We sell 2U rack-mount UPSs, and too many customers hang them on the front posts by the ears alone. I want a pair of support rails for four-post 19 inch racks, sold as a kit with each unit, about 50,000 kits a year. One kit has to fit any rack with 600 to 800 mm between the inner faces of the front and rear posts. The UPS is 430 mm wide, 86 mm high and up to 480 mm deep, and weighs up to 50 kg. Rails and UPS together must stay inside their 2U, loaded as well, because customers fill the units above and below. There are air vents in both sides of the case, so don't wall them off.

The racks follow EIA-310: hole columns 465.1 mm apart, give or take 1.6, a 450 mm opening, and square 9.5 mm holes without threads at 6.35, 22.23 and 38.1 mm above each 44.45 mm U line. Everything is fixed with M5 screws. The UPS ears take two screws a side, and their holes differ between models. A failed UPS must come out from the front aisle with just a screwdriver, leaving the rails in place. No loose nuts behind the posts, please; they end up in the equipment below.

Installers are rough, so a rail must not come apart if someone pulls on its ends with 250 N. The packed kit should weigh no more than 3 kg and cost us no more than 10 euros. It lives indoors in dry equipment rooms.

The designer's answer:

**What the rack leaves me**

The UPS weighs 50 kg, or 245 N a side. I design for 250 N on each rail, and for the same 250 N as a pull on its ends.

Width is the tightest limit. The screws must sit on the hole columns, and each needs a thread behind the post, so the rail has a flange turned outward from an upright web. I put the web's outer face 7.2 mm inward of the column. That leaves 465.1 - 14.4 = 450.7 mm between the webs, and (450.7 - 430) / 2 = 10.35 mm a side for everything that stands inward of the web's outer face beside the case.

Height is nearly as tight. The rail's underside starts 0.4 mm above the U line and the case is 86 mm high, so the sheet under it can be 2.5 mm thick at most in an 88.9 mm space.

**Reaching the rear post**

Brackets on the front posts alone would suit every depth. But 250 N at 221 mm behind the post is 55 N·m, and over the 76 mm between the outermost screws that pulls with 730 N on a thin flange, off to one side of the web. Separate brackets on the rear posts don't help: in an 800 mm rack the case ends some 320 mm short of them. So each rail must run from post to post and change length.

Two slotted angles clamped together would do that. They need extra screws and nuts in each rail, tightened inside the rack, and those are the loose parts I was asked to avoid. I choose a telescoping rail with no clamp. The front member has hooks along its edges, and the rear member slides in them. Once both ends are screwed to the posts, the rack holds the length.

The front member is 522 mm long and the closed rail 527 mm. A stop ends the opening after 379 mm, at 906 mm. At 800 mm the members overlap by 217 mm. The case sits at the front in every rack, so the shelf belongs to the front member. It is 395 mm long and starts 24 mm behind the post, so the middle of a 480 mm case lies over it. The rest of the case passes between the hooks.

**The slide, inside 10 mm**

A plain cut edge on the rear member would make the narrowest hook, but it would scrape along the zinc. I fold the edges over into open hems, so that a rounded, coated face slides. In 1.5 mm sheet with a 0.75 mm inside radius a hem is 4.5 mm wide. With 0.15 mm of play each side and 2 mm of hook sheet on both sides, the hook is 8.8 mm wide. That leaves 450.7 - 17.6 = 433.1 mm for the case. A rear member of 2 mm, folded in the same proportion, would need hooks of 10.3 mm and leave 430.1 mm, which the tolerance of the rack would use up.

The top hook is 339 mm long. That is more than the whole overlap at 800 mm, the deepest rack I was asked for, so a longer one would add nothing there. The bottom hook is 101 mm long, at the rear, on the same edge of the blank as the shelf.

With the load at mid-shelf and the posts taken as hinges, the rear post of an 800 mm rack carries 250 × 221.5 / 800 = 69 N. The rear member passes it on as a lever: 69 × 278 / 217 = 89 N where its tip presses on the shelf, and 158 N where its upper hem holds up the end of the top hook. At 906 mm these rise to about 210 and 270 N.

The front member is 2 mm thick. Its web alone, with the slots taken out, sees 40 N·m × 37.5 mm / 45,900 mm⁴ = 33 MPa. The shelf is 31 mm wide over the web. With the load spread along its free edge, its bend sees 250 / 395 × 28 / (2² / 6) = 27 MPa. Twist adds to both. A 1.5 mm shelf would see 47 MPa on that sum, against a yield of at least 140 MPa, but would bend 2.4 times as far.

The stop costs no extra piece. The first 10 mm of the lower hem is slit off and opened flat over the shelf, where it meets the front end of the bottom hook. It ends 0.15 mm short of the hook's face towards the case, so the case slides past it at any depth. It catches 1.85 mm of the hook, or 1.7 mm with the play against it: 250 / (1.7 × 1.5) = 98 MPa. Closing ends when the shoulders of the rear flange meet the ends of the hooks.

The front ends of the top hook, the upper hem and the tab slope back over 4 mm to steer the case in. The bottom hook's end stays square, because it is the stop.

**Air and weight**

Each web has 36 round-ended slots, 25 × 14 mm, in three rows of twelve. They line up when the rail is closed. At the worst depth they are half a pitch out, and a little over a third of most slots in the overlap stays open through both webs. The slots also take out 36 × 308 mm² × 3.5 mm × 2 rails, or 0.6 kg. Without them the rails would weigh 2.9 kg and leave 0.1 kg for screws and carton.

**Threads that cannot fall**

Tapping the sheet would give two and a half turns of M5 in front and fewer than two at the rear. I buy self-clinching nuts, 2.9 mm long overall, pressed into 6.44 mm holes. Their 0.9 mm shanks stay within the sheet, so the face to the post is flat. They sit on the side away from the post, so the screw pulls them further home.

The front flange has all six threads of the 2U: two hold the rail, and the others are there for ears with different holes. The rear flange has three, of which two are used. That makes 18 nuts a kit. Loose screws and washers come in a bag. The washers, not drawn yet, must centre the rail screws, which could otherwise sit (9.5 - 5) / 2 = 2.25 mm off in the square holes.

**Making 200,000 members a year**

The members are DX53D+Z100, a forming steel as strong as DC01, from hot-dip galvanised coil. On a punch press and brake each front member would take five folds, handled one by one. At this volume and a 10 euro target I use progressive dies, even though left and right are mirror images and each needs its own forming tools. Zinc from the coil saves a plating step and keeps plating liquid out of the hems. The cut edges stay bare, which dry rooms allow.

The die asks for one thickness per piece, and for relief notches one thickness wide where the shelf, hooks and hems end. The hooks are folded round a mandrel that is then drawn out. Where a nut enters on the side where the punch breaks out, its hole is pierced small and shaved to size.

**Order of assembly**

Nuts go first, while the flanges are free: six into each front flange from behind, three into each rear flange from the front. Each rear member then slides into its hooks from the rear, tip first, with the tab still shut. With the rail closed the tip lies ahead of both hooks, where a wedge can open the tab. That makes the rail captive. Each rail is run through its travel, closed and packed.

**Check against the brief**

- Racks of 600 to 800 mm: met, 527 to 906 mm.
- EIA-310 holes and M5 screws: met for the places of the threads. Whether the UPS ears clear the heads of the rail screws is to be tested.
- Case 430 mm wide: met unloaded, if the screws are centred in the posts' holes, with 433.1 mm clear, or 431.5 mm in the tightest rack. I estimate that the top hooks lean in 0.7 mm each under load, which leaves almost nothing there, 0.1 mm. The stiffening named below must reduce this lean too; to be tested.
- 50 kg: missed until a cross tie keeps the rails from spreading and dropping the case. The strength of the sheet is to be tested: I estimate under 80 MPa over most of the sheet, with peaks two to three times as high at screws and notches. The steel may yield from 140 MPa, so those peaks must be brought down, unless the test shows that any yielding stays local and leaves no lasting sag.
- Inside 2U: met unloaded, if the screws are centred in the posts' holes, from 0.4 mm above the lower line to 88.5 mm at the top of the front flange. Missed under load: I estimate 1.15 to 1.3 mm of sag in an 800 mm rack, which puts the shelf's edge 0.75 to 0.9 mm into the space below. The shelf must be folded slightly past square, without a lip that would lift the case, and the rail stiffened until sag and tolerances together fit in the 88.9 - 2 - 86 = 0.9 mm that sheet and case leave. Tests with a light UPS and with 50 kg must show this, and that the web too stays above the lower line.
- Side vents: an air path at every depth; case temperature to be tested.
- 250 N pull: 98 MPa on the stop; to be tested.
- UPS out from the front, rails staying: met, four ear screws, if the ears clear the heads of the rail screws.
- No loose nuts: met in the rails, if the end nuts hold; the cross tie must do without loose nuts too.
- 3 kg packed: to be weighed. The rails weigh 2.3 kg with nuts, so their stiffening, the screws, washers, carton and cross tie must stay under 0.7 kg.
- 10 euros: not costed. The dies, the coil zinc, the folded stop and the missing clamp serve it; the cross tie and the stiffening add to the cost.

The weak direction is sideways. A push in the middle of a fully opened rail may start to yield the notches at about 30 N and fold it below 200 N, so the UPS must go in straight and its ears must be screwed on. Rough installers can't be counted on for that, so the rail must also be stiffened sideways. A cross tie must join the two front members behind the case, so that they can't spread and drop it; its strength has to be tested with a 50 kg case. How it fastens has to be worked out: behind a 480 mm case only some 40 mm of the front member is left, and there the rear member slides 0.15 mm from the web and the hooks, so no screw may come through them. A rail screwed at one end only can be bent by a knock, which that stiffening has to prevent as well. A loose rail runs out to its stop when tilted, since nothing brakes it, and its slots can then shear a finger. A hem must drag in its hook hard enough to hold the weight of either member, whichever end is up; the drag has to be tested. The rear web has a 16 mm slit under its upper hem, but the hem is still straight there and runs with play. Bowed there, it would drag only over the first 23 mm of opening, before the slit leaves the top hook, so the rest of the travel needs a drag elsewhere. The end nuts sit 5.95 mm from the flange's edge where the catalogue asks for 7.1 mm, so a nest backs that edge in the press; push-out and torque tests must show that they hold. Cases wider than 433 mm do not fit.

The model below has none of these changes yet. Release waits for them, for the costing and for every test named above.

design.py (build123d, millimetres) builds the pieces and their assembly, and ends with product, the parts list, where each made piece names the folder of its shop programs. Its other words: bodies: what moves as one, the first standing still; joins: how the copies of a body hold; joints: a tree, each at 0 in the pose drawn; stops: copies that meet at the end of a range; order: each copy with the way it comes from, and how far; show: about six seconds of the product at work; stands: false if it is held, hung or bolted down; mounted: what a wall, door or bench holds; set: formed after fitting; carries: the load of its use; yearly: how many are made in a year; spec: the ratings, loads, sizes and flows of such a product.

FILE: design.py
"""Four-post 2U support rails for a UPS: a left and a right telescoping rail, both closed."""
from math import radians

from build123d import *


LENGTH = 527
SPACING = 110                     # over the webs, out of the rack; in it 450.7, with 433.1 clear for a UPS up to 432 wide

# Flanges: they mate with EIA-310 19 inch posts, 2U, hole columns 465.1 apart
U = 44.45
U_HOLES = (6.35, 22.225, 38.1)
U_GAP = 0.4                       # from the U line up to the rail's underside
HEIGHT = 2 * (U - U_GAP)
FRONT_HOLES = [n * U + z - U_GAP for n in range(2) for z in U_HOLES]
REAR_HOLES = FRONT_HOLES[::2]     # the right rail's are like the left's
HOLE_OUT = 7.2                    # from the front web out to the hole column
FLANGE_OUT = 14.5
FLANGE_R = 1                      # inside radius of the bend; tight, to keep it clear of the nut holes
CORNER_R = 3
EASE_R = 1                        # the small corners of all blanks

# Self-clinching nut M5; a 2U flange leaves its end nuts less edge than the catalogue's 7.1, so a nest backs it in the press
THREAD_D = 5                      # M5 x 0.8
NUT_D, NUT_H = 8.7, 2
SHANK_D, SHANK_H = 6.4, 0.9
NUT_CHAMFER = 0.4
NUT_HOLE = 6.44                   # middle of the nut's 6.40 to 6.48

# Slots, alike in both webs
SLOT_L, SLOT_W = 25, 14
SLOT_COLUMNS, SLOT_ROWS = 12, 3
COLUMN_PITCH, ROW_PITCH = 36.9, 20.3
SLOT_Y = 61                       # first column, from the front face

# Slide: the rear member's open hems run in the front member's hooks
PLAY = 0.15                       # all round the hems
LEAD_IN = 4                       # ramps that steer the UPS past the top hook, the upper hem and the stop tab

# Front member; relief notches are one thickness wide
FRONT_T = 2
FOLD_R = 1                        # inside radius of shelf and hooks
FOLD = FOLD_R + FRONT_T
FRONT_L = 522
STUB = 6.5                        # the web keeps the flange's height this far
HOOK_TOP = 81
MIDDLE = HOOK_TOP / 2
WEB_H = HOOK_TOP - FOLD
TOP_HOOK_Y, TOP_LIP = 183, 6.5
BOTTOM_HOOK_Y, BOTTOM_LIP = 421, 9   # folded as wide as the top hook
SHELF_Y, SHELF_W = 24, 31
SHELF_END = BOTTOM_HOOK_Y - FRONT_T
SHELF_R = 9                       # the rear corner is rounded like the front one
RELIEF = FOLD + FRONT_T / 2       # depth of the notches
FRONT_NOTCHES = [(SHELF_Y - FRONT_T / 2, -1), (SHELF_END + FRONT_T / 2, -1), (TOP_HOOK_Y - FRONT_T / 2, 1)]   # along, edge

# Rear member
REAR_T = 1.5
HEM_R = REAR_T / 2
HEM_MID, HEM_FOLD = HEM_R + REAR_T / 2, HEM_R + REAR_T
HEM_H = 6
HEM_LEG = HEM_H - HEM_FOLD
REAR_X = FRONT_T + PLAY
HOOK_W = 2 * (REAR_X + HEM_FOLD)
REAR_Y = 32                       # its tip, from the front face
REAR_L = LENGTH - REAR_Y
REAR_H = HOOK_TOP - 2 * REAR_X
SHOULDER = FRONT_L - REAR_Y       # the flange's shoulders meet the hooks and end closing
HEM_END = SHOULDER - REAR_T       # inside the hooks
HEM_RELIEF = HEM_FOLD + REAR_T / 2
REAR_NOTCHES = [(HEM_END + REAR_T / 2, edge) for edge in (-1, 1)]
WEB_SLIT_L, WEB_SLIT_Y, WEB_SLIT_Z = 16, 475, 70   # under the upper hem, one thickness wide

# Stop tab: the tip of the lower hem, opened flat on the shelf; it meets the bottom hook and ends opening
TAB_L = 10
TAB_W = HOOK_W - REAR_X - PLAY    # it stays inside the hook's face, out of the way of the UPS
TAB_ANGLE = 90
TAB_RAMP = 1.8
SLIT_R = 0.7                      # end of the slit beside the tab

TRAVEL = BOTTOM_HOOK_Y - REAR_Y - TAB_L   # for racks 527 to 906 deep


def folded(t, r, *points):
    """Section of a sheet that is folded at the corners of its middle line."""
    with BuildSketch() as section:
        with BuildLine():
            FilletPolyline(*points, radius=r + t / 2)
        trace(line_width=t)
    return section.sketch


def hem(edge, angle=180, leg=HEM_LEG):
    """Section of the rear member's upper (1) or lower (-1) hem."""
    with BuildSketch() as section:
        with BuildLine():
            bend = JernArc((REAR_T / 2, MIDDLE + edge * (REAR_H / 2 - HEM_FOLD)), (0, edge), HEM_MID, -edge * angle)
            if leg:
                PolarLine(bend @ 1, leg, direction=bend % 1)
        trace(line_width=REAR_T)
    return section.sketch


def tab_leg(angle):
    """Straight length of the stop tab; shut or opened, it keeps its whole length."""
    return TAB_W - HEM_FOLD - HEM_MID * radians(angle - TAB_ANGLE)


def lead_in(x, y, z):
    """Cutter for the front end of a lip that turns down about (x, z): the blank's edge slants across the bend."""
    with BuildPart() as cutter:
        with Locations((x, y, z)):
            Box(TOP_LIP, LEAD_IN, TOP_LIP, align=(Align.MIN, Align.MIN, Align.MAX))
        end = cutter.faces().sort_by(Axis.Y).last
        add(Solid.extrude_linear_with_rotation(end, (x, y + LEAD_IN, z), (0, -LEAD_IN, 0), 90))
    return cutter.part


def lip_corners(member, *heights):
    """The corners of the free edges of hooks or hems."""
    return [edge for edge in member.edges().filter_by(Axis.X) for z in heights if abs(edge.center().Z - z) < 0.01]


def slot_places(first):
    """Middles of a web's slots, along and up."""
    return [(first + column * COLUMN_PITCH, MIDDLE + (row - (SLOT_ROWS - 1) / 2) * ROW_PITCH)
            for column in range(SLOT_COLUMNS) for row in range(SLOT_ROWS)]


def make_front_member_left():
    """Origin: outer face of the web, front face of the flange, underside of the shelf."""
    mid = FRONT_T / 2
    lip, top, root = HOOK_W - mid, HOOK_TOP - mid, FLANGE_R + FRONT_T
    with BuildPart() as member:
        # Flange
        with BuildSketch():
            add(folded(FRONT_T, FLANGE_R, (-FLANGE_OUT, mid), (mid, mid), (mid, STUB - EASE_R)))
        extrude(amount=HEIGHT)
        fillet(member.edges().filter_by(Axis.Y).group_by(Axis.X)[0], CORNER_R)
        with Locations(Plane.XZ), Locations([(-HOLE_OUT, z) for z in FRONT_HOLES]):
            Hole(NUT_HOLE / 2, FRONT_T)
        # Web
        with BuildSketch(Plane.YZ) as web:
            Polygon((root, 0), (SHELF_Y, 0), (SHELF_Y, FOLD), (FRONT_L, FOLD), (FRONT_L, WEB_H), (STUB, WEB_H),
                    (STUB, HEIGHT), (root, HEIGHT), align=None)
            fillet(web.vertices().filter_by_position(Axis.X, STUB, STUB), EASE_R)
        extrude(amount=FRONT_T)
        # Shelf
        with BuildSketch(Plane.XZ.offset(-SHELF_END)):
            add(folded(FRONT_T, FOLD_R, (mid, MIDDLE), (mid, mid), (SHELF_W, mid)))
        extrude(amount=SHELF_END - SHELF_Y)
        fillet(member.edges().filter_by(Axis.Z).group_by(Axis.X)[-1], SHELF_R)
        # Hooks
        with BuildSketch(Plane.XZ.offset(-FRONT_L)):
            add(folded(FRONT_T, FOLD_R, (mid, MIDDLE), (mid, mid), (lip, mid), (lip, BOTTOM_LIP)))
        extrude(amount=FRONT_L - BOTTOM_HOOK_Y)
        with BuildSketch(Plane.XZ.offset(-FRONT_L)):
            add(folded(FRONT_T, FOLD_R, (mid, MIDDLE), (mid, top), (lip, top), (lip, HOOK_TOP - TOP_LIP)))
        extrude(amount=FRONT_L - TOP_HOOK_Y)
        add(lead_in(HOOK_W - FOLD, TOP_HOOK_Y, WEB_H), mode=Mode.SUBTRACT)
        fillet(lip_corners(member, BOTTOM_LIP, HOOK_TOP - TOP_LIP), EASE_R)
        # Slots and relief notches
        with BuildSketch(Plane.YZ):
            with Locations(slot_places(SLOT_Y)):
                SlotOverall(SLOT_L, SLOT_W)
            with Locations([(y, MIDDLE + edge * HOOK_TOP / 2) for y, edge in FRONT_NOTCHES]):
                SlotOverall(2 * RELIEF, FRONT_T, rotation=90)
        extrude(amount=FRONT_T, mode=Mode.SUBTRACT)
    return member.part


def make_rear_member_left(tab_angle=TAB_ANGLE):
    """Origin: outer face of the web, its tip, underside of the flange."""
    mid = REAR_T / 2
    back = REAR_L - mid
    with BuildPart() as member:
        # Flange with its shoulders
        with BuildSketch():
            add(folded(REAR_T, FLANGE_R, (mid, SHOULDER), (mid, back), (-FLANGE_OUT - REAR_X, back)))
        extrude(amount=HOOK_TOP)
        fillet(member.edges().filter_by(Axis.Y).group_by(Axis.X)[0], CORNER_R)
        with Locations(Plane.XZ.offset(-REAR_L)), Locations([(-HOLE_OUT - REAR_X, z) for z in REAR_HOLES]):
            Hole(NUT_HOLE / 2, REAR_T)
        # Web with slots and relief notches
        with BuildSketch(Plane.YZ):
            with Locations((SHOULDER / 2, MIDDLE)):
                Rectangle(SHOULDER, REAR_H - 2 * HEM_FOLD)
            with Locations(slot_places(SLOT_Y - REAR_Y)):
                SlotOverall(SLOT_L, SLOT_W, mode=Mode.SUBTRACT)
            with Locations([(y, MIDDLE + edge * REAR_H / 2) for y, edge in REAR_NOTCHES]):
                SlotOverall(2 * HEM_RELIEF, REAR_T, rotation=90, mode=Mode.SUBTRACT)
            with Locations((WEB_SLIT_Y, WEB_SLIT_Z)):
                SlotOverall(WEB_SLIT_L, REAR_T, mode=Mode.SUBTRACT)
        extrude(amount=REAR_T)
        # Hems
        with BuildSketch(Plane.XZ.offset(-HEM_END)):
            add(hem(1))
        extrude(amount=HEM_END)
        add(lead_in(HEM_FOLD, 0, MIDDLE + REAR_H / 2 - HEM_FOLD), mode=Mode.SUBTRACT)
        with BuildSketch(Plane.XZ.offset(-HEM_END)):
            add(hem(-1))
        extrude(amount=HEM_END - TAB_L - REAR_T)
        fillet(lip_corners(member, MIDDLE - REAR_H / 2 + HEM_H, MIDDLE + REAR_H / 2 - HEM_H), EASE_R)
        # Stop tab, and the curl that runs on under its slit
        with BuildSketch(Plane.XZ):
            add(hem(-1, tab_angle, tab_leg(tab_angle)))
        extrude(amount=-TAB_L)
        tip = member.faces(Select.LAST).filter_by(lambda face: abs(face.area - TAB_L * REAR_T) < 0.01)[0]
        chamfer(tip.edges().sort_by(Axis.Y).first, LEAD_IN, TAB_RAMP, reference=tip)
        with BuildSketch(Plane.XZ.offset(-TAB_L)):
            add(hem(-1, TAB_ANGLE, leg=0))
        extrude(amount=-REAR_T)
        slit_end = member.faces().filter_by_position(Axis.Y, TAB_L + mid / 2, TAB_L + REAR_T - mid / 2)[0]
        corners = slit_end.edges().sort_by(Axis.Y)
        fillet([corners.first, corners.last], SLIT_R)
    return member.part


def make_front_member_right():
    return mirror(make_front_member_left(), Plane.YZ)


def make_rear_member_right(tab_angle=TAB_ANGLE):
    return mirror(make_rear_member_left(tab_angle), Plane.YZ)


def make_clinch_nut():
    """The body stands on z = 0, the shank goes down into the sheet."""
    with BuildPart() as nut:
        with BuildSketch():
            Circle(NUT_D / 2)
        extrude(amount=NUT_H)
        with BuildSketch():
            Circle(SHANK_D / 2)
        extrude(amount=-SHANK_H)
        Hole(THREAD_D / 2)
        chamfer(nut.edges(Select.LAST).filter_by(GeomType.CIRCLE), NUT_CHAMFER)
    return nut.part


if __name__ == "__main__":
    nut = make_clinch_nut()
    columns = (-HOLE_OUT, SPACING + HOLE_OUT)
    assembly = Compound(children=[
        Location((0, 0, 0)) * make_front_member_left(),  # Front member left-1
        Location((SPACING, 0, 0)) * make_front_member_right(),  # Front member right-1
        Location((REAR_X, REAR_Y, 0)) * make_rear_member_left(),  # Rear member left-1
        Location((SPACING - REAR_X, REAR_Y, 0)) * make_rear_member_right(),  # Rear member right-1
        *[Location((x, FRONT_T, z), (-90, 0, 0)) * nut for x in columns for z in FRONT_HOLES],  # Clinch nut
        *[Location((x, LENGTH - REAR_T, z), (90, 0, 0)) * nut for x in columns for z in REAR_HOLES],  # Clinch nut
    ])

HANDS = ("left", "right")
FRONT = {hand: f"Front member {hand}-1" for hand in HANDS}
REAR = {hand: f"Rear member {hand}-1" for hand in HANDS}
NUT_NAMES = (f"Clinch nut-{n + 1}" for n in range(2 * len(FRONT_HOLES + REAR_HOLES)))
NUTS = {member[hand]: [next(NUT_NAMES) for _ in holes]
        for member, holes in ((FRONT, FRONT_HOLES), (REAR, REAR_HOLES)) for hand in HANDS}
SHEET = {"material": "steel DC01", "finish": "zinc steel"}

product = {
    "name": "Four-post 2U UPS rack rails",
    "yearly": 50000,
    # The kit's rail screws, cup washers and ear screws come loose in a bag
    "pieces": {
        "Front member left": {"folder": "front_member_left", **SHEET},
        "Front member right": {"folder": "front_member_right", **SHEET},
        "Rear member left": {"folder": "rear_member_left", "set": True, **SHEET},
        "Rear member right": {"folder": "rear_member_right", "set": True, **SHEET},
        "Clinch nut": {"bought": "CLINCH M5"},
    },
    # The two front members are separate; only the rack's posts make them one body
    "bodies": {"front": list(FRONT.values()), **{f"{hand} rear": [REAR[hand], *NUTS[REAR[hand]]] for hand in HANDS}},
    # The nuts are clinched: the sheet flows into a serrated ring and an undercut, which are not drawn
    "joins": [[nut, member, "press"] for member, nuts in NUTS.items() for nut in nuts],
    "joints": [{"name": f"{hand} depth", "type": "slide", "on": "front", "moves": f"{hand} rear",
                "at": [x, BOTTOM_HOOK_Y, MIDDLE], "axis": [0, 1, 0], "range": [0, TRAVEL]}
               for hand, x in zip(HANDS, (REAR_X, SPACING - REAR_X))],
    "stops": [{"joint": f"{hand} depth", "at": end, "between": [REAR[hand], FRONT[hand]]}
              for hand in HANDS for end in (0, TRAVEL)],
    # Each rear member goes in with its stop tab shut; the tab is then opened
    "order": [step for hand in HANDS for step in (
        {"put": [FRONT[hand]], "from": [0, 0, 1], "travel": HEIGHT},
        {"put": NUTS[FRONT[hand]], "from": [0, 1, 0], "travel": 10},
        {"group": f"{hand} rear", "steps": [{"put": [REAR[hand]]},
                                            {"put": NUTS[REAR[hand]], "from": [0, -1, 0], "travel": 10}]},
        {"put": [f"@{hand} rear"], "from": [0, 1, 0], "travel": LENGTH})],
    "show": [{"move": {"left depth": TRAVEL}, "seconds": 2},
             {"move": {"right depth": TRAVEL}, "seconds": 2},
             {"move": {"left depth": 0, "right depth": 0}, "seconds": 2}],
    "stands": False,
    # The rear members slide only until they are screwed to their posts, which then hold the depth
    "mounted": [*FRONT.values(), *REAR.values()],
    "carries": [{"on": list(FRONT.values()), "newtons": 500}],
    "spec": {"size": [None, LENGTH, 89], "rated_kg": 50,
             "grams": 2700,
             "loads": [*[{"on": FRONT[hand], "newtons": 250, "way": [0, 0, -1], "at": [x, (SHELF_Y + SHELF_END) / 2, FRONT_T]}
                         for hand, x in zip(HANDS, (SHELF_W / 2, SPACING - SHELF_W / 2))],
                       # Sideways, from a UPS that is pulled right out; pushed home, its ears take this load
                       {"on": FRONT["left"], "newtons": 250, "way": [-1, 0, 0], "at": [FRONT_T, REAR_Y, MIDDLE]},
                       *[{"joint": f"{hand} depth", "newtons": 250} for hand in HANDS]],
             "mates": [[FRONT["left"], "rack 19 rail"], [REAR["left"], "rack 19 rail"]]},
}
